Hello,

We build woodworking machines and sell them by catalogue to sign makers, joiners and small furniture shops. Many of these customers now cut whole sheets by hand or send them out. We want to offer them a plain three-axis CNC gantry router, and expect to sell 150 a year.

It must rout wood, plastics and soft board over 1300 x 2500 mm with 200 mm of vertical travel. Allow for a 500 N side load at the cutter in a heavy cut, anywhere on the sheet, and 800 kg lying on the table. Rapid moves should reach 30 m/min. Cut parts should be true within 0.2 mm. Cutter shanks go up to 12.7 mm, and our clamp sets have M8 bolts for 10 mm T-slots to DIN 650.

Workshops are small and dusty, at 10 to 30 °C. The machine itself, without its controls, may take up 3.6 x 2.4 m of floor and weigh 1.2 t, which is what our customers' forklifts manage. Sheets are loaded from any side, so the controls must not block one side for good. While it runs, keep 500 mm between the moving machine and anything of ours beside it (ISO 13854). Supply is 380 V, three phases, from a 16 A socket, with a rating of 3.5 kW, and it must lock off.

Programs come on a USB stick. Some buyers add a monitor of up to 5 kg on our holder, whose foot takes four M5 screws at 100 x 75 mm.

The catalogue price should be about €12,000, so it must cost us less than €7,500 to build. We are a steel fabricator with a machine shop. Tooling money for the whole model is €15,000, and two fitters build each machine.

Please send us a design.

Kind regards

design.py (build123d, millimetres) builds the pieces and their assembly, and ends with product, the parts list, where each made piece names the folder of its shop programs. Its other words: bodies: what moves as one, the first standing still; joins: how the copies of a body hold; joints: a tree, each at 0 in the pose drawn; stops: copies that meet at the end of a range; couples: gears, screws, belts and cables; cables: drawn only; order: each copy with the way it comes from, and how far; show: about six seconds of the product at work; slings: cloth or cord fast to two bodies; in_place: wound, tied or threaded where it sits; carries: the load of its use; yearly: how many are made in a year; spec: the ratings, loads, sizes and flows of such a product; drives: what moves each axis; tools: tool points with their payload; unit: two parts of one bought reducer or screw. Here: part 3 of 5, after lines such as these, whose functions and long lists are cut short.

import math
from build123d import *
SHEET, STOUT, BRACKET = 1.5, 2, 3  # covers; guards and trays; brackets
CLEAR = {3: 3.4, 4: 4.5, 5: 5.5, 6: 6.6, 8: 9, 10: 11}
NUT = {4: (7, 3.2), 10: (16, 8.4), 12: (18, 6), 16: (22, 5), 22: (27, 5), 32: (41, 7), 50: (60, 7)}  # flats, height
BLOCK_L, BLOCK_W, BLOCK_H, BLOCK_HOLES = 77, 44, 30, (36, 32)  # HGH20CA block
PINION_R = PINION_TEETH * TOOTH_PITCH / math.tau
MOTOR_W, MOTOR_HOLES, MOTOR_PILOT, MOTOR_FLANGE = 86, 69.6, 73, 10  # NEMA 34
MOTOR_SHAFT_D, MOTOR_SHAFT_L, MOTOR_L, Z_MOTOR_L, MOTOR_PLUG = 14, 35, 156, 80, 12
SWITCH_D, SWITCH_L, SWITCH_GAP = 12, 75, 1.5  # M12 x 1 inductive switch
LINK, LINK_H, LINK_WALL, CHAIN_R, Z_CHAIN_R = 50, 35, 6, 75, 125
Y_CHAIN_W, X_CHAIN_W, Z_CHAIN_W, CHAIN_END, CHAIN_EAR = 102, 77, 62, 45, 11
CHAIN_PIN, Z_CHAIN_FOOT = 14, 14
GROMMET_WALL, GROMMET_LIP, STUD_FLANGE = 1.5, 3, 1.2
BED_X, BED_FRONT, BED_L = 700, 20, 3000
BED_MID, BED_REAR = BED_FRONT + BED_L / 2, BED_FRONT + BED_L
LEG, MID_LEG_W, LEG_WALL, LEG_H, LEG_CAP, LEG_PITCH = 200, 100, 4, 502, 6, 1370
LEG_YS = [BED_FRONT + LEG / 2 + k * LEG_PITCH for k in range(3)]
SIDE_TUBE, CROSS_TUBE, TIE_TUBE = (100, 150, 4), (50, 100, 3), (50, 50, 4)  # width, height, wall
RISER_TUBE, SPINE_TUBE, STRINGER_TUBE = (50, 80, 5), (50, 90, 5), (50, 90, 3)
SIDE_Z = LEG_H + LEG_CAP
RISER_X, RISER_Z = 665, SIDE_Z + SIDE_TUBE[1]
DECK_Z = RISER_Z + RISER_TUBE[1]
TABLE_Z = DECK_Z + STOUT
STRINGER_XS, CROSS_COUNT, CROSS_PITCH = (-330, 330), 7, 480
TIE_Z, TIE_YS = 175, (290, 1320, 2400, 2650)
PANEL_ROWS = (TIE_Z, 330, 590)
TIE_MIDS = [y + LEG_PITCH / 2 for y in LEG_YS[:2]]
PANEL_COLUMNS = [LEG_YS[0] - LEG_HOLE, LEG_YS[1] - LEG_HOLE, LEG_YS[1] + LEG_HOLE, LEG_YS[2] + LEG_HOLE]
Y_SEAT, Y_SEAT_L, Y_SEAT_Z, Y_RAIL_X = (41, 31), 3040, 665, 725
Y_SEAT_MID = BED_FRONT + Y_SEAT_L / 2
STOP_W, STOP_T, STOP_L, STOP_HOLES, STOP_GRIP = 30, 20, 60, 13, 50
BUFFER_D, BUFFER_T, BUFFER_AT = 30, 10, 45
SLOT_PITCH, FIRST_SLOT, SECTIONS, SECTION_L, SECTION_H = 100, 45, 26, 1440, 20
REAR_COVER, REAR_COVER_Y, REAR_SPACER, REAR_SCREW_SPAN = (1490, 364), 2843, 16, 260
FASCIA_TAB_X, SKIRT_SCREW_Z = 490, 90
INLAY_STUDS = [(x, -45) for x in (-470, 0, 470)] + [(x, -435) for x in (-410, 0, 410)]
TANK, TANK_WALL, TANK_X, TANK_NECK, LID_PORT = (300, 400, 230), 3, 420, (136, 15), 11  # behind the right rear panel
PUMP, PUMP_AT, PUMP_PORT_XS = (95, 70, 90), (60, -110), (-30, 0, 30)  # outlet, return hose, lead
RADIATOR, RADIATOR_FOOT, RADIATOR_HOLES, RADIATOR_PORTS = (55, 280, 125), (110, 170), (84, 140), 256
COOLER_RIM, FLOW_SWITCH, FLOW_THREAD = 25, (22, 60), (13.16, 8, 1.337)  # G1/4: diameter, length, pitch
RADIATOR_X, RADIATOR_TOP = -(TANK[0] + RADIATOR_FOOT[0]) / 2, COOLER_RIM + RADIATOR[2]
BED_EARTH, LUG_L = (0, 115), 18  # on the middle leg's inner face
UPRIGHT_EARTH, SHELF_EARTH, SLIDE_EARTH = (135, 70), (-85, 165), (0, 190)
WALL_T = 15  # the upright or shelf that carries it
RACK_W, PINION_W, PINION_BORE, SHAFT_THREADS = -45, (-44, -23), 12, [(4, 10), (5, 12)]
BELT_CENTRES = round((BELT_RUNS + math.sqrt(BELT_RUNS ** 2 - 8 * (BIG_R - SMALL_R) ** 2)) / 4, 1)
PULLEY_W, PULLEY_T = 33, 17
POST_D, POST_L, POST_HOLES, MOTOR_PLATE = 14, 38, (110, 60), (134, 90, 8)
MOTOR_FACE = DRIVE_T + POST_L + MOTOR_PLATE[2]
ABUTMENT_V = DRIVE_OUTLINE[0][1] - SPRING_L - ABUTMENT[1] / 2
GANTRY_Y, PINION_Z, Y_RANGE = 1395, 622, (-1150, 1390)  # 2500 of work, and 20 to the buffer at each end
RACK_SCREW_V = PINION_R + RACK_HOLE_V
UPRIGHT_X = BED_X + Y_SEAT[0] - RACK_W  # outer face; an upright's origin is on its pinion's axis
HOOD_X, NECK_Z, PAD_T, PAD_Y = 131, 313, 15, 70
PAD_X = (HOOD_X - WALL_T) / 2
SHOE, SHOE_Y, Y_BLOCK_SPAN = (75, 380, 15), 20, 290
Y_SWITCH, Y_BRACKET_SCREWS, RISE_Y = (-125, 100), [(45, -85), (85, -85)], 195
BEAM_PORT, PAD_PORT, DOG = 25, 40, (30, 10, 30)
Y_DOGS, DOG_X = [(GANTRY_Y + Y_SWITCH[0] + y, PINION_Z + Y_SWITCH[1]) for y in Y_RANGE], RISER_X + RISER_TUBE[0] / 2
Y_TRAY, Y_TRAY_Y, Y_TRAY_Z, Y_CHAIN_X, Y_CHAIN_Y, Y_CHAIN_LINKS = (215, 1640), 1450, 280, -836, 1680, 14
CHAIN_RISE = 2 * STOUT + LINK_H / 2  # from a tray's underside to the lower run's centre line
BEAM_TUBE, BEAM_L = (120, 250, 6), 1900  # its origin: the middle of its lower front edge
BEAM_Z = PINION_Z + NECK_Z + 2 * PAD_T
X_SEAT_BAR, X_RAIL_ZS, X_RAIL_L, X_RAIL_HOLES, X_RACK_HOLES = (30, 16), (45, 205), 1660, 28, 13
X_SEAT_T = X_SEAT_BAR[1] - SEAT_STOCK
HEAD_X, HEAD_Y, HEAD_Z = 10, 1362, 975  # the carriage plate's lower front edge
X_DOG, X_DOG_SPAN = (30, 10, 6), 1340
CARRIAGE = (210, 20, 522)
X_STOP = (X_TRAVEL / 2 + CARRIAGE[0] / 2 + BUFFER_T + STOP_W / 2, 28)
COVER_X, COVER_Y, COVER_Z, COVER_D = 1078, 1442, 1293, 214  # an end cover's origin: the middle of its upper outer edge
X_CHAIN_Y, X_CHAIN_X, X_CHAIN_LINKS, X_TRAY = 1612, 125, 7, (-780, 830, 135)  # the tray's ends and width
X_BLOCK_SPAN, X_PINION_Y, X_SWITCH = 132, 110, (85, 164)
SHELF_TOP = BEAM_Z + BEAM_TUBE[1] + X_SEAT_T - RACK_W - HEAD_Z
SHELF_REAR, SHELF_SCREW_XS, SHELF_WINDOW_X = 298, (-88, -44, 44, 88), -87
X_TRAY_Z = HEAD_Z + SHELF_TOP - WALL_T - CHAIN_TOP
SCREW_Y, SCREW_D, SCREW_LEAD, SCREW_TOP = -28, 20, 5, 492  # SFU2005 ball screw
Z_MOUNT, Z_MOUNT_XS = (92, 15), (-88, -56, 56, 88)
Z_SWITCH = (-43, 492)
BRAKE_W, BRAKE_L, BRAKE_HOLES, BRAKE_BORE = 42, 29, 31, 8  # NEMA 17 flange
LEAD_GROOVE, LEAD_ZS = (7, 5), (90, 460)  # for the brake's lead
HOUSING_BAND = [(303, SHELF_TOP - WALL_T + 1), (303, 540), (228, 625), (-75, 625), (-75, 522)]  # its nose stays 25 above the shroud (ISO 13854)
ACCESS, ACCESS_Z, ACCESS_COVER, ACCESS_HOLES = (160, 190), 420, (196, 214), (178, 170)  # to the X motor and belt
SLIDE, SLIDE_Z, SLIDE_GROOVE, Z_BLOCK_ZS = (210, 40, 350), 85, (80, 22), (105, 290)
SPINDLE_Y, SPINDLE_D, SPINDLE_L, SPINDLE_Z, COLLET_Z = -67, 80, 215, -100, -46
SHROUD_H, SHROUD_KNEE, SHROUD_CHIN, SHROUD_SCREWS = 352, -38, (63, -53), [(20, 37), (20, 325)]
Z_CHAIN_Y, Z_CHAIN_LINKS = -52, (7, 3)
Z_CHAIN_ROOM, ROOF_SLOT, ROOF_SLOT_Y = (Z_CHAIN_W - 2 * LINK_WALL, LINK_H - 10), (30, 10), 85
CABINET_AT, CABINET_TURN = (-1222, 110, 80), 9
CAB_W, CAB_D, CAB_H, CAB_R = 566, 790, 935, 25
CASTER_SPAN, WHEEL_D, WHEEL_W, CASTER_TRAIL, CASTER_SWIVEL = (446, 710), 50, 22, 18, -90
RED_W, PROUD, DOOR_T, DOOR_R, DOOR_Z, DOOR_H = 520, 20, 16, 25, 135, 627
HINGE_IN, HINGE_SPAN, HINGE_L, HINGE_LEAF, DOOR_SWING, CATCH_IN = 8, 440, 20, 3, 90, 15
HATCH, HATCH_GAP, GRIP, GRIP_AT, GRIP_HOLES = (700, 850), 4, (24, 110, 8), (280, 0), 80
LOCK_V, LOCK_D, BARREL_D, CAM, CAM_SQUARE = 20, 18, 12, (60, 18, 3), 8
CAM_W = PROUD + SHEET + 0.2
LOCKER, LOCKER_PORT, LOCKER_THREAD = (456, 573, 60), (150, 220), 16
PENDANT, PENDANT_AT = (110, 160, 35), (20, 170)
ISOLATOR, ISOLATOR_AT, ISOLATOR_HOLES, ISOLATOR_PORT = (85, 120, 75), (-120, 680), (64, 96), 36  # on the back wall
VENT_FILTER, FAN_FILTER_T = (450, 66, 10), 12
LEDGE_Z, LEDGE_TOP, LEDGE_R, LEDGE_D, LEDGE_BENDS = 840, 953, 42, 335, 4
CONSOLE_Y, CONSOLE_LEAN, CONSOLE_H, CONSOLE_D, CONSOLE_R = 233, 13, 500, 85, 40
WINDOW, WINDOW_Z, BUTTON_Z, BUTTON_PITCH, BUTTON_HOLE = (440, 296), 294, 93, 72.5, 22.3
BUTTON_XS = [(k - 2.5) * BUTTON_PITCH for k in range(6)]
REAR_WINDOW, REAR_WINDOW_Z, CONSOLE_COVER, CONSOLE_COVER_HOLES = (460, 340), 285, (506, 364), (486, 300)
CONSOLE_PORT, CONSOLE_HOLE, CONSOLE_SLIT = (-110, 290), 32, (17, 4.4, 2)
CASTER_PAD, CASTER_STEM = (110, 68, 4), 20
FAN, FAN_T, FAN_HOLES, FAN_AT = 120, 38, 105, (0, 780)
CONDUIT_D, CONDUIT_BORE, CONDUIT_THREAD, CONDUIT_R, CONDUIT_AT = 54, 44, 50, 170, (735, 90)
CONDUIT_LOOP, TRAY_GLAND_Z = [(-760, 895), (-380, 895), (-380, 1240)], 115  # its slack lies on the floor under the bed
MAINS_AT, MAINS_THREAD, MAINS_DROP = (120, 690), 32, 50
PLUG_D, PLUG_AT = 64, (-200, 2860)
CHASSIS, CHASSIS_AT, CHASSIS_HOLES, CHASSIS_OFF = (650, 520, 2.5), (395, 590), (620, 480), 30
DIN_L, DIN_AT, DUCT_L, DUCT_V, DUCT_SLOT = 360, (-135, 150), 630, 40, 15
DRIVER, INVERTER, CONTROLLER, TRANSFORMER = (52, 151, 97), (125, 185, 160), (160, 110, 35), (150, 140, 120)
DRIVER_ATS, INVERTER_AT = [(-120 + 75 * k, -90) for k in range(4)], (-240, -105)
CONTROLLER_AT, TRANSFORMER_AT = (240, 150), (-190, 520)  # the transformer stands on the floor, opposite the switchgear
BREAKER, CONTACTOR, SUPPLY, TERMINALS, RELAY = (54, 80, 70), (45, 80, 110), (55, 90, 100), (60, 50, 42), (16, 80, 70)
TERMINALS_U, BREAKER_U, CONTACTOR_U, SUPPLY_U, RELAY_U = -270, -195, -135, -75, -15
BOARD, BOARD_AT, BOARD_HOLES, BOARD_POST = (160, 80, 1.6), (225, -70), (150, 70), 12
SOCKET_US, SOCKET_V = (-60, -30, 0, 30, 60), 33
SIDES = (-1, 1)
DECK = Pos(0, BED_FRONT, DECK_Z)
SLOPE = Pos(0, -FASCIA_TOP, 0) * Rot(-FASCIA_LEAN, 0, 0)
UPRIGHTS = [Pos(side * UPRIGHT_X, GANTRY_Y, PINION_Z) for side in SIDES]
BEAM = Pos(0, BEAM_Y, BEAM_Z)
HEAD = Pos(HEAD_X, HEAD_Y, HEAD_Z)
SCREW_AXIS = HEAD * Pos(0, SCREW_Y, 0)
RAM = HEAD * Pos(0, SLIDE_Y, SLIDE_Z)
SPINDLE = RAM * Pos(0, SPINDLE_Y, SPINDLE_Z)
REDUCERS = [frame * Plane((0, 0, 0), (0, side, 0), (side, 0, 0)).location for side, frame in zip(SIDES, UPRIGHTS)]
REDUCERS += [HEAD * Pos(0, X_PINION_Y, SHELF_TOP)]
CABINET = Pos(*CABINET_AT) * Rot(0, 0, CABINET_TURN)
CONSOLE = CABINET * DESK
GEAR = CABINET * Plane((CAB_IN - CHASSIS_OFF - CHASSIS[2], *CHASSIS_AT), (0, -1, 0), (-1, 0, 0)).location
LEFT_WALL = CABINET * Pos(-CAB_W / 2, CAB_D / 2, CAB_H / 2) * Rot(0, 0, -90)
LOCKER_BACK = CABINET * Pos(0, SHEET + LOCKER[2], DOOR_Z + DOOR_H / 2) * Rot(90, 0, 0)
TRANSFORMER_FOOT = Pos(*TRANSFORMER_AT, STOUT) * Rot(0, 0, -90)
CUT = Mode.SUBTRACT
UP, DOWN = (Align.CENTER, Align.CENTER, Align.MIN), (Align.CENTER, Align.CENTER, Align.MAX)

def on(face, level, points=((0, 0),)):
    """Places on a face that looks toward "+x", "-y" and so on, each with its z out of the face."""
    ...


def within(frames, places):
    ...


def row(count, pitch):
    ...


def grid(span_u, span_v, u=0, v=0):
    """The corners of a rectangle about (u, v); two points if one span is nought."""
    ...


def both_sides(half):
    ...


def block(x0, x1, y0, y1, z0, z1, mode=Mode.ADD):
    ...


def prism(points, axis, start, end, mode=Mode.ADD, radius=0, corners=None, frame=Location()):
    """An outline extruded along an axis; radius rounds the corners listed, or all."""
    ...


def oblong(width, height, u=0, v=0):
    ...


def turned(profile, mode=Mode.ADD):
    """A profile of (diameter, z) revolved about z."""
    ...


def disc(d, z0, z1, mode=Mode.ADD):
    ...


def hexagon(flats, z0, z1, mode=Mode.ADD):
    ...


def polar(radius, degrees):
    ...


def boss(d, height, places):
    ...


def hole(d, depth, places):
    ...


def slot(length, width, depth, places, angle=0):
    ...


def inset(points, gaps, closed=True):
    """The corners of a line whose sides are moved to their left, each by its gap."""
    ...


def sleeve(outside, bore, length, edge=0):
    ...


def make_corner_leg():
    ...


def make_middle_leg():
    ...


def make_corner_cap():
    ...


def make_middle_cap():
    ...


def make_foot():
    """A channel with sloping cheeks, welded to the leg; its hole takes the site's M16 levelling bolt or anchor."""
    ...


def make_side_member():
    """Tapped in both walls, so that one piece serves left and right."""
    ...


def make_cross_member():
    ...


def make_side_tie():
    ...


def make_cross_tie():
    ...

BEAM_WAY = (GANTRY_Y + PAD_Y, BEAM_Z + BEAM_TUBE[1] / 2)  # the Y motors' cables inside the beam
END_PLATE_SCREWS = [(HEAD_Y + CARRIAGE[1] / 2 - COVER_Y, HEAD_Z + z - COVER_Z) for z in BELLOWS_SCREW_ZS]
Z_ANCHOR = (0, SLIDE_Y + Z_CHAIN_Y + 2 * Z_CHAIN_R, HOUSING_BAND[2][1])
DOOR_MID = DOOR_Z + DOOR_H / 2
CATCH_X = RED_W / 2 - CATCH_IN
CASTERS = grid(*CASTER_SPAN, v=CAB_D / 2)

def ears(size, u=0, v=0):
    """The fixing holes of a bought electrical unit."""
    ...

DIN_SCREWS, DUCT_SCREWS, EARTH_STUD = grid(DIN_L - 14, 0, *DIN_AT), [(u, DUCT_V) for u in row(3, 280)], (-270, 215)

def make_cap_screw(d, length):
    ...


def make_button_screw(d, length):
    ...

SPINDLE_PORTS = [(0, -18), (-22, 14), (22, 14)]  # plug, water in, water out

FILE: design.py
def chain_links(width, radius, fixed_run, moving_run):
    """A cable chain lying along x: the fixed run on z = 0, the bend at x = 0, the moving run above."""
    bends = round(math.pi * radius / LINK)
    pins = [(-k * LINK, 0) for k in range(fixed_run, 0, -1)]
    pins += [(u, radius + v) for u, v in (polar(radius, 180 * k / bends - 90) for k in range(bends + 1))]
    pins += [(-k * LINK, 2 * radius) for k in range(1, moving_run + 1)]
    links = [Pos((a[0] + b[0]) / 2, (a[1] + b[1]) / 2) * Rot(0, 0, math.degrees(math.atan2(b[1] - a[1], b[0] - a[0]))) for a, b in zip(pins, pins[1:])]
    with BuildPart() as part:
        with BuildSketch(Plane.XZ.offset(width / 2 - LINK_WALL)):
            with Locations(*links):
                SlotOverall(LINK + 22, LINK_H)
        extrude(amount=LINK_WALL)
        boss(CHAIN_PIN, 1, on("-y", -width / 2, pins[1:-1]))
        hole(CHAIN_PIN, LINK_WALL, on("-y", -width / 2, pins[:1]))  # for the anchor's pin
        mirror(about=Plane.XZ)
        with BuildSketch(Plane.XZ):
            with Locations(*links), Locations(*grid(0, LINK_H - 5.5)):
                Rectangle(20, 4.5)
        extrude(amount=width / 2 - LINK_WALL, both=True)
    return part.part


def make_chain(width, links):
    """Its origin is the fixed end's pin; the moving end's bracket has two M5 threads."""
    top = 2 * CHAIN_R + LINK_H / 2
    with BuildPart() as part:
        add(Pos(links * LINK, 0, 0) * chain_links(width, CHAIN_R, links, links))
        block(-CHAIN_END, 0, -width / 2, width / 2, top - LINK_H, top)
        block(-CHAIN_END, 0, LINK_WALL - width / 2, width / 2 - LINK_WALL, top - LINK_H, top - 7, CUT)
        hole(5, 7, on("+z", top, grid(0, width / 2, 10 - CHAIN_END)))
    return part.part


def make_chain_anchor(width):
    with BuildPart() as part:
        block(-15, 15, -width / 2 - CHAIN_EAR - 6, width / 2 + CHAIN_EAR + 6, 0, STOUT)
        for side in SIDES:
            block(-15, 15, side * (width / 2 + 1.1), side * (width / 2 + 3), 0, LINK_H)
            boss(CHAIN_PIN, LINK_WALL, on("+y" if side < 0 else "-y", side * (width / 2 + 1.1), [(0, CHAIN_RISE - STOUT)]))
        hole(CLEAR[5], STOUT, on("-z", 0, grid(0, width + 2 * CHAIN_EAR)))
    return part.part


def chain_foot(outside, inside, height):
    with BuildPart() as part:
        prism(oblong(Z_CHAIN_W + 2 * CHAIN_EAR + 12, outside[1]), "z", 0, STOUT, radius=4)
        Box(*outside, height, align=UP)
        Box(*inside, height, align=UP, mode=CUT)
        hole(CLEAR[5], STOUT, on("-z", 0, grid(Z_CHAIN_W + 2 * CHAIN_EAR, 0)))
    return part.part


Z_ARCH = Z_CHAIN_FOOT + Z_CHAIN_LINKS[0] * LINK


def make_z_chain():
    """Its origin is the foot of its moving end, on the shroud."""
    with BuildPart() as part:
        add(Pos(0, 2 * Z_CHAIN_R, Z_ARCH) * Plane((0, 0, 0), (0, 0, 1), (0, -1, 0)).location * chain_links(Z_CHAIN_W, Z_CHAIN_R, *Z_CHAIN_LINKS[::-1]))
        add(chain_foot((Z_CHAIN_W, LINK_H), Z_CHAIN_ROOM, Z_CHAIN_FOOT))
    return part.part


def make_z_chain_anchor():
    """Two cheeks, whose pins snap into the last link."""
    pin, cheek = SLIDE_Z + SHROUD_H + Z_ARCH - Z_CHAIN_LINKS[1] * LINK - Z_ANCHOR[2], Z_CHAIN_W / 2 + 1.1
    with BuildPart() as part:
        add(chain_foot((Z_CHAIN_W + 6, LINK_H + 5), Z_CHAIN_ROOM, Z_CHAIN_FOOT))
        for side in SIDES:
            block(side * cheek, side * (Z_CHAIN_W / 2 + 3), -LINK_H / 2, LINK_H / 2, 0, pin + CHAIN_PIN)
            boss(CHAIN_PIN, LINK_WALL, on("+x" if side < 0 else "-x", side * cheek, [(0, pin)]))
    return part.part


def make_hinge_leaf():
    """The fixed half of a concealed weld-on hinge: the pin is z, and the door lies toward -y and +x."""
    reach = PROUD - HINGE_IN
    with BuildPart() as part:
        disc(10, -HINGE_L / 2, HINGE_L / 2)
        disc(5, -HINGE_L, HINGE_L)
        block(-HINGE_LEAF / 2, HINGE_LEAF / 2, 0, reach, -HINGE_L / 2, HINGE_L / 2)
        block(0, 14, reach - 2, reach, -HINGE_L / 2, HINGE_L / 2)
    return part.part


def make_hinge_strap():
    with BuildPart() as part:
        disc(10, -HINGE_L, HINGE_L)
        block(-2, 24, SHEET - HINGE_IN, SHEET + HINGE_LEAF - HINGE_IN, -HINGE_L, HINGE_L)
        block(-7, 7, -7, 7, -HINGE_L / 2 - 0.05, HINGE_L / 2 + 0.05, CUT)
        disc(5.1, -HINGE_L, HINGE_L, CUT)
    return part.part


def make_door_catch():
    with BuildPart() as part:
        disc(20, 0, PROUD - SHEET)
        disc(5, 0, 11, CUT)
    return part.part


def make_door_grip():
    """The housing of a flush cabinet lock, with a finger recess under its barrel."""
    width, height, t = GRIP
    with BuildPart() as part:
        prism(oblong(width, height), "z", 0, t, radius=8)
        prism(oblong(width - 8, 38, v=-11), "z", 2, t, CUT, radius=4)
        hole(4, t - 0.7, on("-z", 0, grid(0, GRIP_HOLES)))
        boss(LOCK_D, CAM_W - 0.1, on("-z", 0, [(0, LOCK_V)]))
        hole(BARREL_D + 0.1, t + CAM_W, on("+z", t, [(0, LOCK_V)]))
        hole(LOCK_D - 1.9, 3.05, on("+z", t, [(0, LOCK_V)]))
    return part.part


def make_lock_barrel():
    face, tail = GRIP[2], 0.2 - CAM_W - CAM[2]
    with BuildPart() as part:
        disc(LOCK_D - 2, face - 3, face)
        disc(BARREL_D, -CAM_W, face)
        prism(oblong(CAM_SQUARE, CAM_SQUARE), "z", tail, -CAM_W)
        block(-1, 1, -4, 4, -8, face, CUT)  # keyway
        hole(5, 10, on("-z", tail))
    return part.part


def make_lock_cam():
    """It turns behind the jamb."""
    reach, width, t = CAM
    with BuildPart() as part:
        prism(oblong(reach + width / 2, width, width / 4 - reach / 2), "z", -t, 0, radius=4)
        prism(oblong(CAM_SQUARE, CAM_SQUARE), "z", -t, 0, CUT)
    return part.part


def make_main_switch():
    """A disconnector in its own box, wired through its back."""
    width, height, depth = ISOLATOR
    with BuildPart() as part:
        prism(oblong(width, height), "z", 0, depth, radius=8)
        disc(ISOLATOR_PORT + 8, 0, 25, CUT)
        disc(8.1, depth - 20.05, depth, CUT)
        disc(14.1, depth - 20.05, depth - 9.95, CUT)
        hole(4, 10, on("-z", 0, grid(*ISOLATOR_HOLES)))
    return part.part


def make_switch_handle():
    with BuildPart() as part:
        turned([(0, -20), (14, -20), (14, -10), (8, -10), (8, 0.1), (52, 0.1), (52, 8), (0, 8)])
        prism(oblong(14, 60), "z", 8, 30, radius=5)
        hole(8, 14, on("+x", 7, [(20, 18)]))  # for a padlock
    return part.part


def make_pendant():
    """Screen, sixteen keys, and a USB port in its top."""
    width, height, t = PENDANT
    with BuildPart() as part:
        prism(oblong(width, height), "z", 0, t, radius=12)
        prism(oblong(72, 40, v=45), "z", t - 1, t, CUT)
        with Locations((0, -28, t)), GridLocations(22, 20, 4, 4):
            Box(16, 14, 1, align=UP)
        prism(oblong(13, 6, v=t / 2), "y", height / 2 - 12, height / 2, CUT)
    return part.part


def make_cable_gland():
    with BuildPart() as part:
        disc(LOCKER_THREAD, -8, 0)
        hexagon(NUT[LOCKER_THREAD][0], 0, 18)
        disc(6, -8, 18, CUT)
    return part.part


def make_vent_filter():
    width, height, t = VENT_FILTER
    with BuildPart() as part:
        prism(oblong(width, height), "z", 0, t, radius=4)
        for z in (0, t - 2):
            prism(oblong(width - 20, height - 20), "z", z, z + 2, CUT)
    return part.part


def make_fan_filter():
    """A slotted cover over the mat."""
    with BuildPart() as part:
        prism(oblong(FAN + 5, FAN + 5), "z", 0, FAN_FILTER_T, radius=8)
        slot(FAN_HOLES - 15, 7, 3, on("+z", FAN_FILTER_T, [(0, v) for v in row(10, 11)]))
        hole(CLEAR[4], FAN_FILTER_T, on("-z", 0, grid(FAN_HOLES, FAN_HOLES)))
    return part.part


AXLE = (CASTER_TRAIL, WHEEL_D / 2 - CABINET_AT[2])


def make_caster_fork():
    with BuildPart() as part:
        turned([(0, CASTER_STEM), (10, CASTER_STEM), (10, 0), (36, 0), (42, -6), (42, -20), (0, -20)])
        for x in (-WHEEL_W / 2 - 2.6, WHEEL_W / 2 + 0.1):
            prism([(-15, -20), (AXLE[0] - 8, AXLE[1] - 8), (AXLE[0] + 9, AXLE[1] - 8), (15, -20)], "x", x, x + 2.5)
        prism([(18, -16), (44, -20), (56, -32), (54, -34), (43, -23), (18, -19)], "x", -10, 10)  # toe brake
        boss(8, WHEEL_W + 10, on("+x", -WHEEL_W / 2 - 5, [AXLE]))
    return part.part


def make_caster_wheel():
    return sleeve(WHEEL_D, 8.1, WHEEL_W, 3)


def make_button(head, length=45):
    """A 22 mm operator with its contacts inside the barrel; the panel's face is z = 0."""
    with BuildPart() as part:
        turned([(0, -length), (20, -length), (20, -12), (22, -12), (22, 0), *head, (0, head[-1][1])])
    return part.part


MUSHROOM = [(29, 0), (29, 7), (20, 7), (20, 13), (38, 13), (38, 20), (28, 25)]
FLUSH = [(29, 0), (29, 8), (24, 9), (23, 11), (16, 12)]
LENS = [(29, 0), (29, 4), (27, 4), (27, 11), (23, 15), (13, 17)]
BLANK = [(30, 0), (30, 2), (26, 3)]


def make_legend_plate():
    with BuildPart() as part:
        prism(oblong(30, 48, v=-9), "z", 0, 1, radius=3)
        block(-13, 13, -31, -19, 1, 2)
        disc(BUTTON_HOLE, 0, 1, CUT)
    return part.part


def make_fan():
    with BuildPart() as part:
        prism(oblong(FAN, FAN), "z", 0, FAN_T, radius=6)
        disc(FAN - 5, 0, FAN_T, CUT)
        disc(50, 0, FAN_T - 4)
        block(-FAN / 2, FAN / 2, -3, 3, 0, 3)
        with PolarLocations(38, 5), Locations(Pos(0, 0, FAN_T / 2) * Rot(40, 0, 0)):
            Box(34, 34, 1.5)
        hole(4, 10, on("-z", 0, grid(FAN_HOLES, FAN_HOLES)))
    return part.part


def make_unit(size, fins=0):
    """A bought electrical unit on a base with fixing ears, with a terminal strip or cooling fins."""
    width, height, depth = size
    with BuildPart() as part:
        Box(width, height, BRACKET, align=UP)
        prism(oblong(width, height - 26), "z", 0, depth - 8, radius=3)
        for u in row(fins, width / (fins + 1)):
            block(u - 1, u + 1, 16 - height / 2, height / 2 - 16, depth - 8, depth)
        if not fins:
            block(10 - width / 2, width / 2 - 10, 0, height / 2 - 20, depth - 8, depth)
        hole(CLEAR[4], BRACKET, on("-z", 0, ears(size)))
    return part.part


DIN_SECTION = [(13.5, 0), (13.5, 6.5), (17.5, 6.5), (17.5, 7.5), (12.5, 7.5), (12.5, 1)]  # EN 60715, 35 x 7.5


def make_din_rail():
    with BuildPart() as part:
        prism(both_sides(DIN_SECTION), "x", -DIN_L / 2, DIN_L / 2)
        hole(CLEAR[4], 1, on("-z", 0, grid(DIN_L - 14, 0)))
    return part.part


def make_din_unit(size):
    width, height, depth = size
    outline = [(17.5, 7.5), (17.5, 6.5), (16.9, 6.5), (18, 3), (height / 2, 3), (height / 2, depth - 12), (20, depth - 12), (20, depth)]
    with BuildPart() as part:
        prism(both_sides(outline), "x", -width / 2, width / 2)
    return part.part


def make_duct():
    with BuildPart() as part:
        prism(both_sides([(20, 0), (20, 40), (18.5, 40), (18.5, SHEET)]), "x", -DUCT_L / 2, DUCT_L / 2)
        with Locations(*[(u, 0, 8) for u in row(DUCT_L // DUCT_SLOT - 1, DUCT_SLOT)]):
            Box(8, 42, 32, align=UP, mode=CUT)
        hole(CLEAR[4], SHEET, on("-z", 0, [(u, 0) for u, _ in DUCT_SCREWS]))
    return part.part


CONDUIT_START = CABINET * on("+x", CAB_W / 2, [CONDUIT_AT])[0]
CONDUIT_MOUTHS = [CONDUIT_START * Rot(180, 0, 0), *on("+y", Y_TRAY_Y, [(Y_CHAIN_X, TRAY_GLAND_Z)])]


def make_conduit_gland():
    with BuildPart() as part:
        turned([(CONDUIT_BORE, 12), (CONDUIT_THREAD, 12), (CONDUIT_THREAD, 0), (62, 0), (62, -25), (CONDUIT_D + 0.5, -25), (CONDUIT_D + 0.5, -5), (CONDUIT_BORE, -5)])
    return part.part


def make_mains_elbow():
    with BuildPart() as part:
        disc(MAINS_THREAD, 0, 12)
        disc(46, -MAINS_DROP - 23, 0)
        boss(42, 50, on("+x", 0, [(0, -MAINS_DROP)]))
        disc(24, -4, 12, CUT)
        disc(38, -MAINS_DROP - 12, -4, CUT)
        hole(28, 50, on("+x", 50, [(0, -MAINS_DROP)]))
    return part.part


def make_mains_plug():
    """IEC 60309, 16 A, five poles; the cable enters at z = 0."""
    with BuildPart() as part:
        turned([(0, 0), (42, 0), (42, 25), (58, 45), (PLUG_D, 85), (PLUG_D, 95), (56, 95), (56, 132), (50, 132), (50, 95), (0, 95)])
        boss(5, 33, on("+z", 95, [polar(15.3, 72 * k) for k in range(5)]))
    return part.part


def make_lug():
    with BuildPart() as part:
        disc(9, 0, 1)
        block(-2.5, 2.5, 0, LUG_L, 0, 1)
        block(-2.5, 2.5, LUG_L - 8, LUG_L, 0, 5)
        disc(CLEAR[4], 0, 1, CUT)
    return part.part


def make_tank():
    width, length, height = TANK
    with BuildPart() as part:
        prism(oblong(width, length), "z", 0, height, radius=30)
        prism(oblong(width - 2 * TANK_WALL, length - 2 * TANK_WALL), "z", TANK_WALL, height - TANK_WALL, CUT, radius=30 - TANK_WALL)
        boss(*TANK_NECK, on("+z", height, [PUMP_AT]))
        hole(TANK_NECK[0] - 2 * TANK_WALL, TANK_NECK[1] + TANK_WALL, on("+z", height + TANK_NECK[1], [PUMP_AT]))
    return part.part


def make_tank_lid():
    with BuildPart() as part:
        disc(TANK_NECK[0] + 2 * TANK_WALL, -12, TANK_WALL)
        disc(TANK_NECK[0] + 0.4, -12, 0, CUT)
        hole(LID_PORT, TANK_WALL, on("-z", 0, [(x, 0) for x in PUMP_PORT_XS]))
    return part.part


def make_pump():
    with BuildPart() as part:
        prism(oblong(*PUMP[:2]), "z", 0, PUMP[2], radius=12)
        boss(11, 20, on("+z", PUMP[2], [(x, 0) for x in PUMP_PORT_XS[::2]]))
    return part.part

def make_radiator():
    """A finned core with two fans, on a foot; the inlet is threaded, the outlet is a hose tail."""
    (t, length, height), (inlet, outlet) = RADIATOR, on("+z", RADIATOR_TOP, grid(0, RADIATOR_PORTS))
    with BuildPart() as part:
        Box(*RADIATOR_FOOT, STOUT, align=UP)
        Box(t / 2, RADIATOR_FOOT[1], COOLER_RIM, align=UP)
        block(-t / 2, t / 2, -length / 2, length / 2, COOLER_RIM, RADIATOR_TOP)
        fans = on("-x", -t / 2, grid(FAN, 0, v=RADIATOR_TOP - height / 2))
        hole(FAN - 5, 20, fans)
        boss(45, 18, within(fans, Pos(0, 0, -20)))
        hole(*FLOW_THREAD[:2], [inlet])
        boss(11, 20, [outlet])
        hole(CLEAR[4], STOUT, on("-z", 0, grid(*RADIATOR_HOLES)))
    return part.part


def make_flow_switch():
    flats, length = FLOW_SWITCH
    with BuildPart() as part:
        disc(FLOW_THREAD[0], 1 - FLOW_THREAD[1], 0)
        hexagon(flats, 0, length - 20)
        disc(11, 0, length)
        disc(6, -FLOW_THREAD[1], length, CUT)
    return part.part


# ---------------------------------------------------------------- cables and hoses
def at(body, frame, *points):
    return [(body, (frame * Pos(*p)).position) for p in points]


def lead(d, finish, corners, radius=None):
    """A cable along a line of corners, each rounded to its own radius, to four diameters, or as much as its legs allow."""
    points, radii = [corner[1] for corner in corners], [(*corner, radius or 4 * d)[2] for corner in corners]
    legs = [b - a for a, b in zip(points, points[1:])]
    wants = [0, *[r * math.tan(math.radians(a.get_angle(b)) / 2) for r, a, b in zip(radii[1:], legs, legs[1:])], 0]
    rooms = [min(1, (leg.length - 1) / max(a + b, 1e-6)) for leg, a, b in zip(legs, wants, wants[1:])]
    through = [(corners[0][0], points[0], legs[0])]
    for k in range(1, len(legs)):
        cut = wants[k] * min(rooms[k - 1:k + 1])
        through.append((corners[k][0], points[k] - legs[k - 1].normalized() * cut, legs[k - 1]))
        if cut > 0.1:
            through.append((corners[k][0], points[k] + legs[k].normalized() * cut, legs[k]))
    through.append((corners[-1][0], points[-1], legs[-1]))
    return {"d": d, "finish": finish, "through": [[body, [round(v, 2) for v in p], [round(v, 4) for v in way.normalized()]] for body, p, way in through]}


def bight(radius):
    """Corners round a chain's bend, as (along, across) from the start of the bend."""
    return [(u, radius + v) for u, v in (polar(radius * 1.01, 30 * k - 75) for k in range(6))]


WORLD = Location()
Y_RUN, X_RUN = Y_TRAY_Z + CHAIN_RISE, X_TRAY_Z + CHAIN_RISE
OVER_X_MOTOR = SHELF_TOP + MOTOR_FACE + MOTOR_L + 25


def in_conduit(aside=0, rise=0):
    """The corners of the conduit, 1.7 m long: down to the floor, round under the bed and up to the Y tray."""
    line = [(CONDUIT_START * Pos(0, 0, run)).position for run in (0, 80)] + [Vector(x, y, CONDUIT_D / 2) for x, y in CONDUIT_LOOP]
    line += [Vector(Y_CHAIN_X, y, TRAY_GLAND_Z) for y in (CONDUIT_LOOP[-1][1], Y_TRAY_Y)]
    plan = inset([(p.X, p.Y) for p in line], aside, False)
    return [("cabinet" if k < 3 else "bed", Vector(*plan[k], line[k].Z + rise), CONDUIT_R) for k in range(1, len(line) - 1)]


def to_bed(terminal, strand):
    """From a terminal down the cabinet and through the conduit; strand is the cable's place in the conduit."""
    aside, rise = strand
    start = (CABINET.inverse() * GEAR * Pos(*terminal)).position
    y, z = CONDUIT_AT[0] + aside, CONDUIT_AT[1] + rise
    return (at("cabinet", CABINET, start, (start.X, start.Y, z), (start.X, y, z))
            + in_conduit(aside, rise) + at("bed", WORLD, (Y_CHAIN_X - aside, Y_TRAY_Y + 35, TRAY_GLAND_Z + rise)))


def through_y_chain(lane):
    x, port = Y_CHAIN_X + lane, Y_TRAY_Y + 125
    return (at("bed", WORLD, (x, port, TRAY_GLAND_Z), (x, port, Y_RUN), (x, Y_CHAIN_Y, Y_RUN))
            + at("gantry", Pos(x, Y_CHAIN_Y + Y_CHAIN_LINKS * LINK, Y_RUN), *[(0, u, v) for u, v in bight(CHAIN_R)])
            + at("gantry", WORLD, (x, GANTRY_Y + RISE_Y, Y_RUN + 2 * CHAIN_R)))


def through_x_chain(lane):
    x, y = Y_CHAIN_X + lane, X_CHAIN_Y + lane
    return (at("gantry", WORLD, (x, GANTRY_Y + RISE_Y, BEAM_Z - 15), (x, y, X_RUN), (X_CHAIN_X, y, X_RUN))
            + at("carriage", Pos(X_CHAIN_X + X_CHAIN_LINKS * LINK, y, X_RUN), *[(u, 0, v) for u, v in bight(CHAIN_R)])
            + at("carriage", WORLD, (HEAD_X + SHELF_WINDOW_X, y, X_RUN + 2 * CHAIN_R)))


def in_housing(lane, z, *points):
    return through_y_chain(lane) + through_x_chain(lane) + at("carriage", HEAD, (SHELF_WINDOW_X, X_CHAIN_Y + lane - HEAD_Y, z), *points)


def through_z_chain(lane):
    _, y, z = Z_ANCHOR
    return (at("carriage", HEAD, (lane, y, OVER_X_MOTOR), (lane, y, z))
            + at("slide", RAM * Pos(lane, Z_CHAIN_Y + 2 * Z_CHAIN_R, SHROUD_H + Z_ARCH), *[(0, -v, u) for u, v in bight(Z_CHAIN_R)])
            + at("slide", RAM, (lane, Z_CHAIN_Y, SHROUD_H - 40)))


def to_spindle(lane, port):
    return in_housing(lane, OVER_X_MOTOR) + through_z_chain(lane) + at("slide", SPINDLE, (*port, SPINDLE_L + 80), (*port, SPINDLE_L + 30))


def through_beam(lane, end, aside=0):
    """Up the left upright into the beam, and along it to x = end."""
    x, y = math.copysign(5, lane) - PAD_X, PAD_Y + aside
    return (through_y_chain(lane) + at("gantry", UPRIGHTS[0], (Y_CHAIN_X + lane + UPRIGHT_X, RISE_Y, 60), (x, y + 45, 160), (x, y, 250))
            + at("gantry", Pos(0, aside, 0), (x - UPRIGHT_X, *BEAM_WAY), (end, *BEAM_WAY)))


def to_motor(body, unit):
    return at(body, REDUCERS[unit] * Pos(0, BELT_CENTRES, MOTOR_FACE + MOTOR_L), (0, 0, 48), (0, 0, MOTOR_PLUG))


TANK_AT = Pos(TANK_X, (TIE_YS[2] + TIE_YS[3]) / 2, TIE_Z + TIE_TUBE[1] / 2 + STOUT)
RADIATOR_AT = TANK_AT * Pos(RADIATOR_X, 0, 0)
RADIATOR_IN, RADIATOR_OUT = within(RADIATOR_AT, on("+z", RADIATOR_TOP, grid(0, RADIATOR_PORTS)))
PUMP_FRAME = TANK_AT * Pos(*PUMP_AT, TANK_WALL)
PLUG = Pos(*PLUG_AT, PLUG_D / 2) * Rot(-90, 0, 0)
EARTHS = [*on("+x", MID_LEG_W - BED_X, [(LEG_YS[1], BED_EARTH[1])]), GEAR * Pos(*EARTH_STUD) * Rot(0, 0, -90)]
EARTHS = within(EARTHS, Rot(0, 0, -90))
EARTHS += [UPRIGHTS[0] * on("-x", 0, [UPRIGHT_EARTH])[0] * Rot(0, 0, -90), HEAD * Pos(*SHELF_EARTH, SHELF_TOP), RAM * on("-y", 0, [SLIDE_EARTH])[0]]
DOOR_AXES = [CABINET * Pos(HINGE_IN - RED_W / 2, HINGE_IN - PROUD, DOOR_MID), LEFT_WALL * Pos(HATCH[0] / 2 - HINGE_IN, HINGE_IN, 0)]
# Weld studs, each with the body that carries it. Earth: back wall, locker, floor, front door, side door. Stays: fixed and door ends
STUDS = [(body, frame * on(face, level, [point])[0] * Rot(0, 0, turn)) for body, frame, face, level, point, turn in (
    ("cabinet", CABINET, "-y", CAB_D - STOUT, (200, 750), 0), ("cabinet", CABINET, "-y", LOCKER[2], (-110, 330), 180), ("cabinet", CABINET, "+z", STOUT, (-150, 130), 180),
    ("front door", CABINET, "+y", SHEET - PROUD, (-180, 330), 0), ("side door", LEFT_WALL, "+y", SHEET, (270, -220), 0),
    ("cabinet", CABINET, "-y", 0, (-50, 745), 180), ("front door", CABINET, "+y", SHEET - PROUD, (-20, 745), 0),
    ("cabinet", CABINET, "+z", STOUT, (-180, 295), 180), ("side door", LEFT_WALL, "+y", SHEET, (100, -310), -90))]


def from_stud(k, run):
    """Out of the lug on a weld stud, and so far straight on."""
    return at(*STUDS[k], (0, LUG_L, STUD_FLANGE + 2.5), (0, LUG_L + run, STUD_FLANGE + 2.5))


def door_stay(k, axis, sense):
    """A loop of wire rope that is taut two degrees before the door meets its hinges."""
    fixed, moving = [from_stud(i, 0)[0][1] for i in (k, k + 1)]
    swung = (axis * Rot(0, 0, sense * (DOOR_SWING - 2)) * axis.inverse() * Pos(moving)).position
    run = ((swung - fixed).length - (moving - fixed).length) / 2 + 3
    return lead(2, "steel", from_stud(k, run) + from_stud(k + 1, run)[::-1])


def over_cooler(port):
    """Up from a port of the pump or the radiator."""
    x, y, _ = port.position
    return at("bed", WORLD, port.position, (x, y, PUMP_FRAME.position.Z + TANK[2] + 60))


def from_cooler(port, lane):
    start, (_, top) = over_cooler(port)
    y = Y_TRAY_Y + 235 + lane
    return [start, *at("bed", WORLD, top, (top.X, y, top.Z), (top.X, y, TRAY_GLAND_Z), (Y_CHAIN_X + lane, y, TRAY_GLAND_Z))]


def terminal(size, centre, end, u=0, w=25):
    """A terminal on the upper (end = 1) or lower (end = -1) face of a unit in the cabinet."""
    return centre[0] + u, centre[1] + end * (size[1] / 2 - 13), w


def din_terminal(size, u, end, w=25):
    return u, DIN_AT[1] + end * size[1] / 2, w


def board_terminal(k, end):
    return BOARD_AT[0] + SOCKET_US[k], BOARD_AT[1] + end * SOCKET_V, BOARD_POST - CHASSIS[2] + BOARD[2] + 3


def ducted(a, b):
    """From one terminal through the wiring duct's slots to another."""
    return at("cabinet", GEAR, a, (a[0], DUCT_V, a[2]), (b[0], DUCT_V, b[2]), b)


def looped(a, b, v):
    return at("cabinet", GEAR, a, (a[0], v, a[2]), (b[0], v, b[2]), b)


def to_button(start, k, strand):
    x, y = CONSOLE_PORT[0] + row(4, 4)[strand], CONSOLE_PORT[1]
    return (at("cabinet", GEAR, start, (start[0], 290, start[2])) + at("cabinet", CABINET, (x, y, CHASSIS_AT[1] + 290), (x, y, LEDGE_TOP + 20))
            + at("cabinet", CONSOLE, (BUTTON_XS[k], 68, BUTTON_Z), (BUTTON_XS[k], 44, BUTTON_Z)))


def to_gap(start):
    """Along the wiring duct to the gap between inverter and drivers."""
    gap = (INVERTER_AT[0] + INVERTER[0] / 2 + 15, DUCT_V, start[2])
    return at("cabinet", GEAR, start, (start[0], DUCT_V, start[2])), gap


def to_transformer(start, u):
    """Down the cabinet and across its floor."""
    first, last = (CABINET.inverse() * GEAR * Pos(*start)).position, (TRANSFORMER_FOOT * Pos(*terminal(TRANSFORMER, (0, 0), 1, u))).position
    return at("cabinet", CABINET, first, (first.X, first.Y, last.Z), last + Vector(50, 0, 0), last)


def earthing(finish):
    """From the terminal row to the bed's stud, and on from stud to stud through each chain."""
    def lug(body, k, run):
        return at(body, EARTHS[k], (0, LUG_L, 2.5), (0, LUG_L + run, 2.5))

    duct, gap = to_gap(din_terminal(TERMINALS, TERMINALS_U, -1, 15))
    lane, x = 27, Y_CHAIN_X + UPRIGHT_X + 27
    rises = [at("gantry", UPRIGHTS[0], (x, RISE_Y, UPRIGHT_EARTH[1] + z)) for z in (-30, 30)]
    port = at("carriage", HEAD, (SHELF_WINDOW_X, X_CHAIN_Y + lane - HEAD_Y, SHELF_TOP + 30), (SHELF_WINDOW_X - 10, X_CHAIN_Y - HEAD_Y, SHELF_TOP + 40))
    return [lead(4, finish, corners) for corners in (
        duct + to_bed(gap, (0, -14)) + at("bed", WORLD, (Y_CHAIN_X, LEG_YS[1] + 130, BED_EARTH[1])) + lug("bed", 0, 112)[::-1],
        lug("bed", 0, 118) + at("bed", WORLD, (Y_CHAIN_X + lane, LEG_YS[1] + 136, BED_EARTH[1])) + through_y_chain(lane) + rises[0] + lug("gantry", 2, 20)[::-1],
        lug("gantry", 2, 20) + rises[1] + through_x_chain(lane) + port + lug("carriage", 3, 15)[::-1],
        lug("carriage", 3, 20) + at("carriage", HEAD, (SHELF_EARTH[0], SHELF_EARTH[1] + 35, OVER_X_MOTOR - 15)) + through_z_chain(17) + lug("slide", 4, 40)[::-1])]


def harness():
    black, grey, orange, hose, earth, neutral = "black rubber", "grey plastic", "#e8541e plastic", "#dfe6ea plastic", "#7fb32a plastic", "#7db8e8 plastic"
    drivers = [terminal(DRIVER, centre, -1, w=45 + 10 * k) for k, centre in enumerate(DRIVER_ATS)]
    inputs = [board_terminal(k, -1) for k in range(5)]
    groove, plug = LEAD_GROOVE[1] - 2, SCREW_Y + MOTOR_W / 2 + 8
    y_tail, motor_tail = Y_SWITCH_X + SWITCH_L - UPRIGHT_X, UPRIGHT_X + MOTOR_FACE + MOTOR_L + 48
    pump = [PUMP_FRAME * Pos(x, 0, PUMP[2] + 20) for x in PUMP_PORT_XS]
    x_tail, over = X_SWITCH_Z + SWITCH_L, SHELF_TOP + PULLEY_W + PULLEY_T + 25
    to_plug = (at("cabinet", CABINET * Pos(*MAINS_AT), (120, 0, -MAINS_DROP), (300, -20, 18 - CABINET_AT[2]))
               + at("bed", WORLD, (PLUG_AT[0], 600, 18), (PLUG_AT[0], PLUG_AT[1] - 250, 18)) + at("bed", PLUG, (0, 0, -60), (0, 0, 0)))
    mains = (CABINET.inverse() * GEAR * Pos(-312, 90, 52)).position
    box = CABINET * Pos(ISOLATOR_AT[0], CAB_D, ISOLATOR_AT[1])
    primary, gap = to_gap(din_terminal(CONTACTOR, CONTACTOR_U, -1, 34))
    bond, bond_gap = to_gap(din_terminal(TERMINALS, TERMINALS_U, -1, 20))
    brake_feed, brake_cores = din_terminal(RELAY, RELAY_U, -1, 36), (drivers[3][0] + 6, *drivers[3][1:])
    beside, below = DRIVER_ATS[3][0] + 2 * DUCT_SLOT, brake_cores[1] - 40
    quick_stop, socket = terminal(INVERTER, INVERTER_AT, 1, 8, 125), terminal(CONTROLLER, CONTROLLER_AT, 1, w=18)
    hank = [(*LOCKER_PORT, -80), (*LOCKER_PORT, 40), (LOCKER_PORT[0], -250, 40), (90, -250, 40), (90, 40, 40), (40, 40, 40), (40, -250, 40), (-10, -250, 18)]
    fan = (GEAR.inverse() * CABINET * Pos(FAN_AT[0] + 55, CAB_D - STOUT - FAN_T, FAN_AT[1] + 55)).position
    return [
        lead(10, orange, to_bed(terminal(INVERTER, INVERTER_AT, -1, w=90), (0, 0)) + to_spindle(0, SPINDLE_PORTS[0])),
        lead(8, hose, from_cooler(pump[0], -9) + to_spindle(-9, SPINDLE_PORTS[1])),
        lead(8, hose, from_cooler(RADIATOR_IN * up(FLOW_SWITCH[1]), 9) + to_spindle(9, SPINDLE_PORTS[2])),
        lead(8, hose, over_cooler(RADIATOR_OUT * up(20)) + over_cooler(pump[1])[::-1]),
        lead(8, black, to_bed(drivers[0], (-8, 8)) + in_housing(17, SHELF_TOP + MOTOR_FACE + MOTOR_L + 48) + to_motor("carriage", 2)),
        lead(8, black, to_bed(drivers[1], (8, -8)) + through_beam(-34, -motor_tail) + to_motor("gantry", 0)),
        lead(8, black, to_bed(drivers[2], (-8, -8)) + through_beam(34, motor_tail) + to_motor("gantry", 1)),
        lead(8, black, to_bed(drivers[3], (8, 8)) + in_housing(-17, Z_PLUG, (SHELF_WINDOW_X, 70, Z_PLUG), (0, 70, Z_PLUG), (0, SCREW_Y + MOTOR_W / 2 + MOTOR_PLUG, Z_PLUG))),
        lead(3, grey, at("carriage", HEAD, (0, plug, Z_PLUG - 8), (0, plug, Z_PLUG - 30), (0, 45, Z_MOTOR_Z), (0, 45, LEAD_ZS[1] + 3), (0, groove, LEAD_ZS[1] + 3),
                         (0, groove, LEAD_ZS[0] + 3), (0, SCREW_Y + BRAKE_W / 2, LEAD_ZS[0] + 3))),
        lead(4, grey, to_bed(inputs[0], (-14, 0)) + in_housing(23, over, (SHELF_WINDOW_X, X_SWITCH[1] - 70, over), (X_SWITCH[0], X_SWITCH[1] - 70, over), (*X_SWITCH, over), (*X_SWITCH, x_tail))),
        lead(4, grey, to_bed(inputs[1], (14, 0)) + through_y_chain(-41)
             + at("gantry", UPRIGHTS[0], (-91, RISE_Y, 60), (-91, Y_SWITCH[0], 60), (-91, *Y_SWITCH), (-y_tail, *Y_SWITCH))),
        lead(4, grey, to_bed(inputs[2], (-14, 5)) + through_beam(41, UPRIGHT_X + PAD_X, -6)
             + at("gantry", UPRIGHTS[1], (PAD_X, PAD_Y - 6, 210), (PAD_X, Y_SWITCH[0], 200), (PAD_X, *Y_SWITCH), (y_tail, *Y_SWITCH))),
        lead(4, grey, to_bed(inputs[3], (0, 14)) + in_housing(-23, Z_SWITCH[1], (SHELF_WINDOW_X, 110, Z_SWITCH[1]), (Z_SWITCH[0], 70, Z_SWITCH[1]), (Z_SWITCH[0], Z_SWITCH_Y + SWITCH_L, Z_SWITCH[1]))),
        *earthing(earth),
        lead(4, grey, to_bed(inputs[4], (-14, -5)) + from_cooler(RADIATOR_IN * Pos(9, 0, FLOW_SWITCH[1] - 20), 20)[::-1]),
        lead(4, "blue plastic", to_bed(din_terminal(SUPPLY, SUPPLY_U - 12, -1, 60), (14, -5)) + from_cooler(RADIATOR_AT * Pos(-20, 0, RADIATOR_TOP), -22)[::-1]),
        lead(4, "blue plastic", to_bed(din_terminal(SUPPLY, SUPPLY_U - 7, -1, 60), (14, 5)) + from_cooler(pump[2], -30)[::-1]),
        lead(4, "blue plastic", at("cabinet", GEAR, din_terminal(SUPPLY, SUPPLY_U + 15, 1, 80), (SUPPLY_U + 15, fan.Y, 80), (SUPPLY_U + 15, fan.Y, fan.Z), fan)),
        lead(CONDUIT_D, black, at("cabinet", CONDUIT_MOUTHS[0], (0, 0, -5)) + in_conduit() + at("bed", CONDUIT_MOUTHS[1], (0, 0, -5))),
        lead(36, black, at("cabinet", CABINET * Pos(*MAINS_AT), (50, 0, -MAINS_DROP)) + to_plug),
        lead(12, black, to_plug[::-1] + at("cabinet", CABINET, (*MAINS_AT, -MAINS_DROP), (*MAINS_AT, 170)) + at("cabinet", box, (0, -50, -200), (0, -50, -7), (0, 25, -7)), 36),
        lead(12, black, at("cabinet", box, (0, 25, 7), (0, -83, 7)) + at("cabinet", CABINET, (mains.X, mains.Y, mains.Z - 20))
             + at("cabinet", GEAR, din_terminal(TERMINALS, TERMINALS_U - 15, -1, 24)), 36),
        lead(3, earth, at("cabinet", GEAR, din_terminal(TERMINALS, TERMINALS_U, 1, 6)) + at("cabinet", EARTHS[1], (0, LUG_L, 2.5))),
        lead(3, earth, at("cabinet", GEAR, din_terminal(TERMINALS, TERMINALS_U - 20, 1), (TERMINALS_U - 20, 215, 25)) + from_stud(0, 37)[::-1]),
        lead(4, earth, at("cabinet", GEAR, din_terminal(TERMINALS, TERMINALS_U, -1), terminal(INVERTER, INVERTER_AT, 1, TERMINALS_U - INVERTER_AT[0]))),
        lead(4, earth, bond + to_transformer(bond_gap, -60)),
        lead(3, earth, from_stud(1, 110) + from_stud(3, 110)[::-1]),
        lead(3, earth, from_stud(2, 25) + at("cabinet", CABINET, (-150, 90, 90)) + from_stud(4, 130)[::-1]),
        lead(4, black, ducted(din_terminal(TERMINALS, TERMINALS_U + 15, -1), din_terminal(BREAKER, BREAKER_U, -1))),
        lead(4, black, looped(din_terminal(BREAKER, BREAKER_U, 1), din_terminal(CONTACTOR, CONTACTOR_U, 1), 215)),
        lead(4, black, looped(din_terminal(BREAKER, BREAKER_U - 15, 1), din_terminal(SUPPLY, SUPPLY_U, 1), 228)),
        lead(4, neutral, looped(din_terminal(TERMINALS, TERMINALS_U + 20, 1, 15), din_terminal(SUPPLY, SUPPLY_U, 1, 15), 228)),
        lead(4, black, ducted(din_terminal(CONTACTOR, CONTACTOR_U - 15, -1, 32), terminal(INVERTER, INVERTER_AT, 1, 15, 32))),
        lead(4, black, primary + to_transformer(gap, -50)),
        *[lead(4, "red plastic", to_transformer(terminal(DRIVER, centre, -1, 15, 20), 20 * k - 20)) for k, centre in enumerate(DRIVER_ATS)],
        *[lead(3, grey, looped(terminal(DRIVER, a, 1, 10, 70), terminal(DRIVER, b, 1, -10, 70), 0)) for a, b in zip(DRIVER_ATS, DRIVER_ATS[1:])],
        lead(4, grey, ducted(terminal(DRIVER, DRIVER_ATS[3], 1, 15, 14), board_terminal(2, 1))),
        lead(4, grey, ducted(terminal(DRIVER, DRIVER_ATS[3], 1, 0, 30), din_terminal(RELAY, RELAY_U, -1, 30))),
        lead(4, "blue plastic", looped(din_terminal(CONTACTOR, CONTACTOR_U + 15, 1, 40), din_terminal(RELAY, RELAY_U, 1, 40), 235)),
        lead(4, "blue plastic", at("cabinet", GEAR, brake_feed, *[(u, v, brake_feed[2]) for u, v in ((RELAY_U, DUCT_V), (beside, DUCT_V), (beside, below))],
                                   (brake_cores[0], below, brake_cores[2]), brake_cores)),
        lead(4, "blue plastic", looped(din_terminal(CONTACTOR, CONTACTOR_U + 10, 1, 75), din_terminal(SUPPLY, SUPPLY_U - 10, 1, 75), 220)),
        *[lead(4, grey, ducted(terminal(CONTROLLER, CONTROLLER_AT, -1, 15 * k - 60, 11 + 4 * k), terminal(DRIVER, centre, 1, -15, 11 + 4 * k)))
          for k, centre in enumerate(DRIVER_ATS)],
        lead(4, grey, ducted(terminal(CONTROLLER, CONTROLLER_AT, -1, 0, 11), terminal(INVERTER, INVERTER_AT, 1, 45, 11))),
        lead(4, "blue plastic", ducted(din_terminal(SUPPLY, SUPPLY_U, -1, 28), terminal(CONTROLLER, CONTROLLER_AT, -1, 15, 22))),
        lead(4, "blue plastic", ducted(din_terminal(SUPPLY, SUPPLY_U + 15, -1, 14), board_terminal(0, 1))),
        lead(4, grey, ducted(din_terminal(CONTACTOR, CONTACTOR_U + 15, -1, 14), board_terminal(1, 1))),
        lead(4, grey, ducted(terminal(CONTROLLER, CONTROLLER_AT, -1, 60, 14), board_terminal(3, 1))),
        *[lead(4, black, to_button(din_terminal(CONTACTOR, CONTACTOR_U + 12 * (k - 1), 1, 60), k, k + 1)) for k in range(3)],
        lead(4, grey, to_button(quick_stop, 0, 0)),
        lead(6, grey, at("cabinet", GEAR, socket, (socket[0], 230, socket[2]), (socket[0], 230, 80))
             + at("cabinet", LOCKER_BACK, *hank, (PENDANT_AT[0], 30, 18), (PENDANT_AT[0], PENDANT_AT[1] - PENDANT[1] / 2, 18))),
        door_stay(5, DOOR_AXES[0], -1), door_stay(7, DOOR_AXES[1], 1),
    ]


# ---------------------------------------------------------------- assembly
COUNTS = {}
FLIP, ABOUT, QUARTER = Rot(180, 0, 0), Rot(0, 0, 180), Rot(0, 0, 90)
Y_SWITCH_X = DOG_X + DOG[2] + SWITCH_GAP
X_SWITCH_Z = BEAM_Z + BEAM_TUBE[1] + X_DOG[2] + SWITCH_GAP - HEAD_Z
Z_SWITCH_Y = SWITCH_GAP - BLOCK_H
Z_MOTOR_Z = CARRIAGE[2] + Z_MOUNT[1]
Z_PLUG = Z_MOTOR_Z + Z_MOTOR_L - 25


def copies(name, piece, places):
    places = places if isinstance(places, list) else [places]
    COUNTS[name] = len(places)
    return [place * piece for place in places]


def pair(x, y, z):
    """A place on the left, turned about, and its like on the right."""
    return [Pos(-x, y, z) * ABOUT, Pos(x, y, z)]


def flanks(x, points):
    return on("-x", -x, points) + on("+x", x, points)


def up(z):
    return Pos(0, 0, z)


if __name__ == "__main__":
    cap, button = make_cap_screw, make_button_screw
    y_seats = pair(BED_X, Y_SEAT_MID, Y_SEAT_Z)
    y_rails = within(pair(Y_RAIL_X, Y_SEAT_MID, Y_SEAT_Z), QUARTER)
    x_rails = within(BEAM, on("-y", -X_SEAT_T, [(0, z) for z in X_RAIL_ZS]))
    racks = within(REDUCERS, Pos(0, PINION_R, RACK_W))
    y_racks, x_rack = within(Pos(0, Y_SEAT_MID - GANTRY_Y, 0), racks[:2]), Pos(-HEAD_X, 0, 0) * racks[2]
    stops = within(y_seats, [Plane((Y_SEAT[0], end * (Y_SEAT_L - STOP_W) / 2, PINION_Z + RACK_SCREW_V - Y_SEAT_Z), (0, -end, 0), (1, 0, 0)).location for end in SIDES])
    stops += within(BEAM, within(pair(*X_STOP, BEAM_TUBE[1]), ABOUT))
    buffers = within(stops, on("+x", STOP_W / 2, [(0, BUFFER_AT)]))
    shoes = pair(Y_RAIL_X, GANTRY_Y + SHOE_Y, Y_SEAT_Z + BLOCK_H)
    necks = pair(UPRIGHT_X + PAD_X, GANTRY_Y + PAD_Y, PINION_Z + NECK_Z)
    covers = pair(COVER_X, COVER_Y, COVER_Z)
    motors = within(REDUCERS, Pos(0, BELT_CENTRES, MOTOR_FACE))
    small_pulleys = within(REDUCERS, Pos(0, BELT_CENTRES, PULLEY_W))
    abutments = within(REDUCERS, Pos(0, ABUTMENT_V, 0))
    z_motor = SCREW_AXIS * up(Z_MOTOR_Z)
    studs = within(DECK * SLOPE, on("+y", -SHEET, INLAY_STUDS))
    rear_posts = on("+z", DECK_Z, grid(2 * RISER_X, REAR_SCREW_SPAN, v=REAR_COVER_Y))
    y_anchor, x_anchor = Pos(Y_CHAIN_X, Y_CHAIN_Y, Y_TRAY_Z + STOUT) * QUARTER, Pos(X_CHAIN_X, X_CHAIN_Y, X_TRAY_Z + STOUT)
    z_ends = [HEAD * Pos(*Z_ANCHOR), RAM * Pos(0, Z_CHAIN_Y, SHROUD_H)]
    tray_ears = [p for frame, width in ((y_anchor, Y_CHAIN_W), (x_anchor, X_CHAIN_W)) for p in within(frame, on("+z", 0, grid(0, width + 2 * CHAIN_EAR)))]
    z_ears = within(z_ends, on("+z", 0, grid(Z_CHAIN_W + 2 * CHAIN_EAR, 0)))
    fascia_tabs = on("+z", TABLE_Z, grid(2 * FASCIA_TAB_X, 0, v=FIRST_SLOT))
    switches = [*flanks(Y_SWITCH_X, [(GANTRY_Y + Y_SWITCH[0], PINION_Z + Y_SWITCH[1])]), *within(HEAD, on("+z", X_SWITCH_Z, [X_SWITCH]) + on("+y", Z_SWITCH_Y, [Z_SWITCH]))]
    switch_nuts = [[UPRIGHT_X - Y_SWITCH_X]] * 2 + [[face - t - NUT[SWITCH_D][1], face] for face, t in ((SHELF_TOP - X_SWITCH_Z, WALL_T), (CARRIAGE[1] - Z_SWITCH_Y, CARRIAGE[1]))]
    tray_holes = [(y, PANEL_ROWS[1]) for y in PANEL_COLUMNS[2:]]
    door = CABINET * Pos(0, -PROUD, DOOR_MID)
    hinge_lines = [door * Pos(HINGE_IN - RED_W / 2, HINGE_IN, 0), LEFT_WALL * Pos(HATCH[0] / 2 - HINGE_IN, HINGE_IN, 0) * Rot(0, 180, 0)]
    hinges = within(hinge_lines, [up(z) for z in row(2, HINGE_SPAN)])
    catches = [*within(door, on("-y", PROUD, [(CATCH_X, 0)])), *within(LEFT_WALL, on("-y", PROUD, [(CATCH_IN - HATCH[0] / 2, 0)]))]
    grip = LEFT_WALL * on("-y", 0, [(-GRIP_AT[0], GRIP_AT[1])])[0]
    casters = within(CABINET, within(on("+z", 0, CASTERS), Rot(0, 0, CASTER_SWIVEL)))
    buttons = within(CONSOLE, on("-y", 0, [(x, BUTTON_Z) for x in BUTTON_XS[:4]]))
    board = GEAR * Pos(*BOARD_AT, BOARD_POST - CHASSIS[2])
    half_head = CARRIAGE[0] / 2
    lid = TANK_AT * Pos(*PUMP_AT, TANK[2] + TANK_NECK[1])
    access = HEAD * Pos(0, HOUSING_BAND[0][0], ACCESS_Z)
    bellows_ends = [(y + COVER_Y, z + COVER_Z) for y, z in END_PLATE_SCREWS]
    lip = COVER_D / 2 - SHEET - BRACKET
    motor_holes = within([*motors, z_motor], on("+z", MOTOR_FLANGE, grid(MOTOR_HOLES, MOTOR_HOLES)))
    post_holes = within(motors, on("+z", 0, grid(*POST_HOLES)))
    weld_studs = [place for _, place in STUDS]
    radiator_feet = within(RADIATOR_AT, on("+z", 0, grid(*RADIATOR_HOLES)))
    transformer_feet = within(CABINET * TRANSFORMER_FOOT, on("+z", 0, ears(TRANSFORMER)))
    lock, locker_port = grip * Pos(0, LOCK_V), LOCKER_BACK * Pos(*LOCKER_PORT)
    isolator = CABINET * on("+y", CAB_D, [ISOLATOR_AT])[0]
    console_cover = CONSOLE * Pos(0, CONSOLE_D, REAR_WINDOW_Z)

    assembly = Compound(children=[
        *copies("Corner leg", make_corner_leg(), [p for y in LEG_YS[::2] for p in pair(BED_X - LEG / 2, y, 0)]),  # Corner leg
        *copies("Middle leg", make_middle_leg(), pair(BED_X - MID_LEG_W / 2, LEG_YS[1], 0)),  # Middle leg
        *copies("Corner cap", make_corner_cap(), [p for y in LEG_YS[::2] for p in pair(BED_X - LEG / 2, y, LEG_H)]),  # Corner cap
        *copies("Middle cap", make_middle_cap(), pair(BED_X - MID_LEG_W / 2, LEG_YS[1], LEG_H)),  # Middle cap
        *copies("Foot", make_foot(), [p for y in (*LEG_YS[::2], LEG_YS[1]) for p in pair(BED_X, y, 0)]),  # Foot
        *copies("Side member", make_side_member(), [Pos(x, BED_FRONT, SIDE_Z) for x in row(2, 2 * BED_X - SIDE_TUBE[0])]),  # Side member
        *copies("Cross member", make_cross_member(), [Pos(0, BED_MID + y, TABLE_Z - STRINGER_TUBE[1]) for y in row(CROSS_COUNT, CROSS_PITCH)]),  # Cross member
        *copies("Side tie", make_side_tie(), [p for y in TIE_MIDS for p in pair(BED_X - TIE_TUBE[0] / 2, y, TIE_Z)]),  # Side tie
        *copies("Cross tie", make_cross_tie(), [Pos(0, y, TIE_Z) for y in TIE_YS]),  # Cross tie
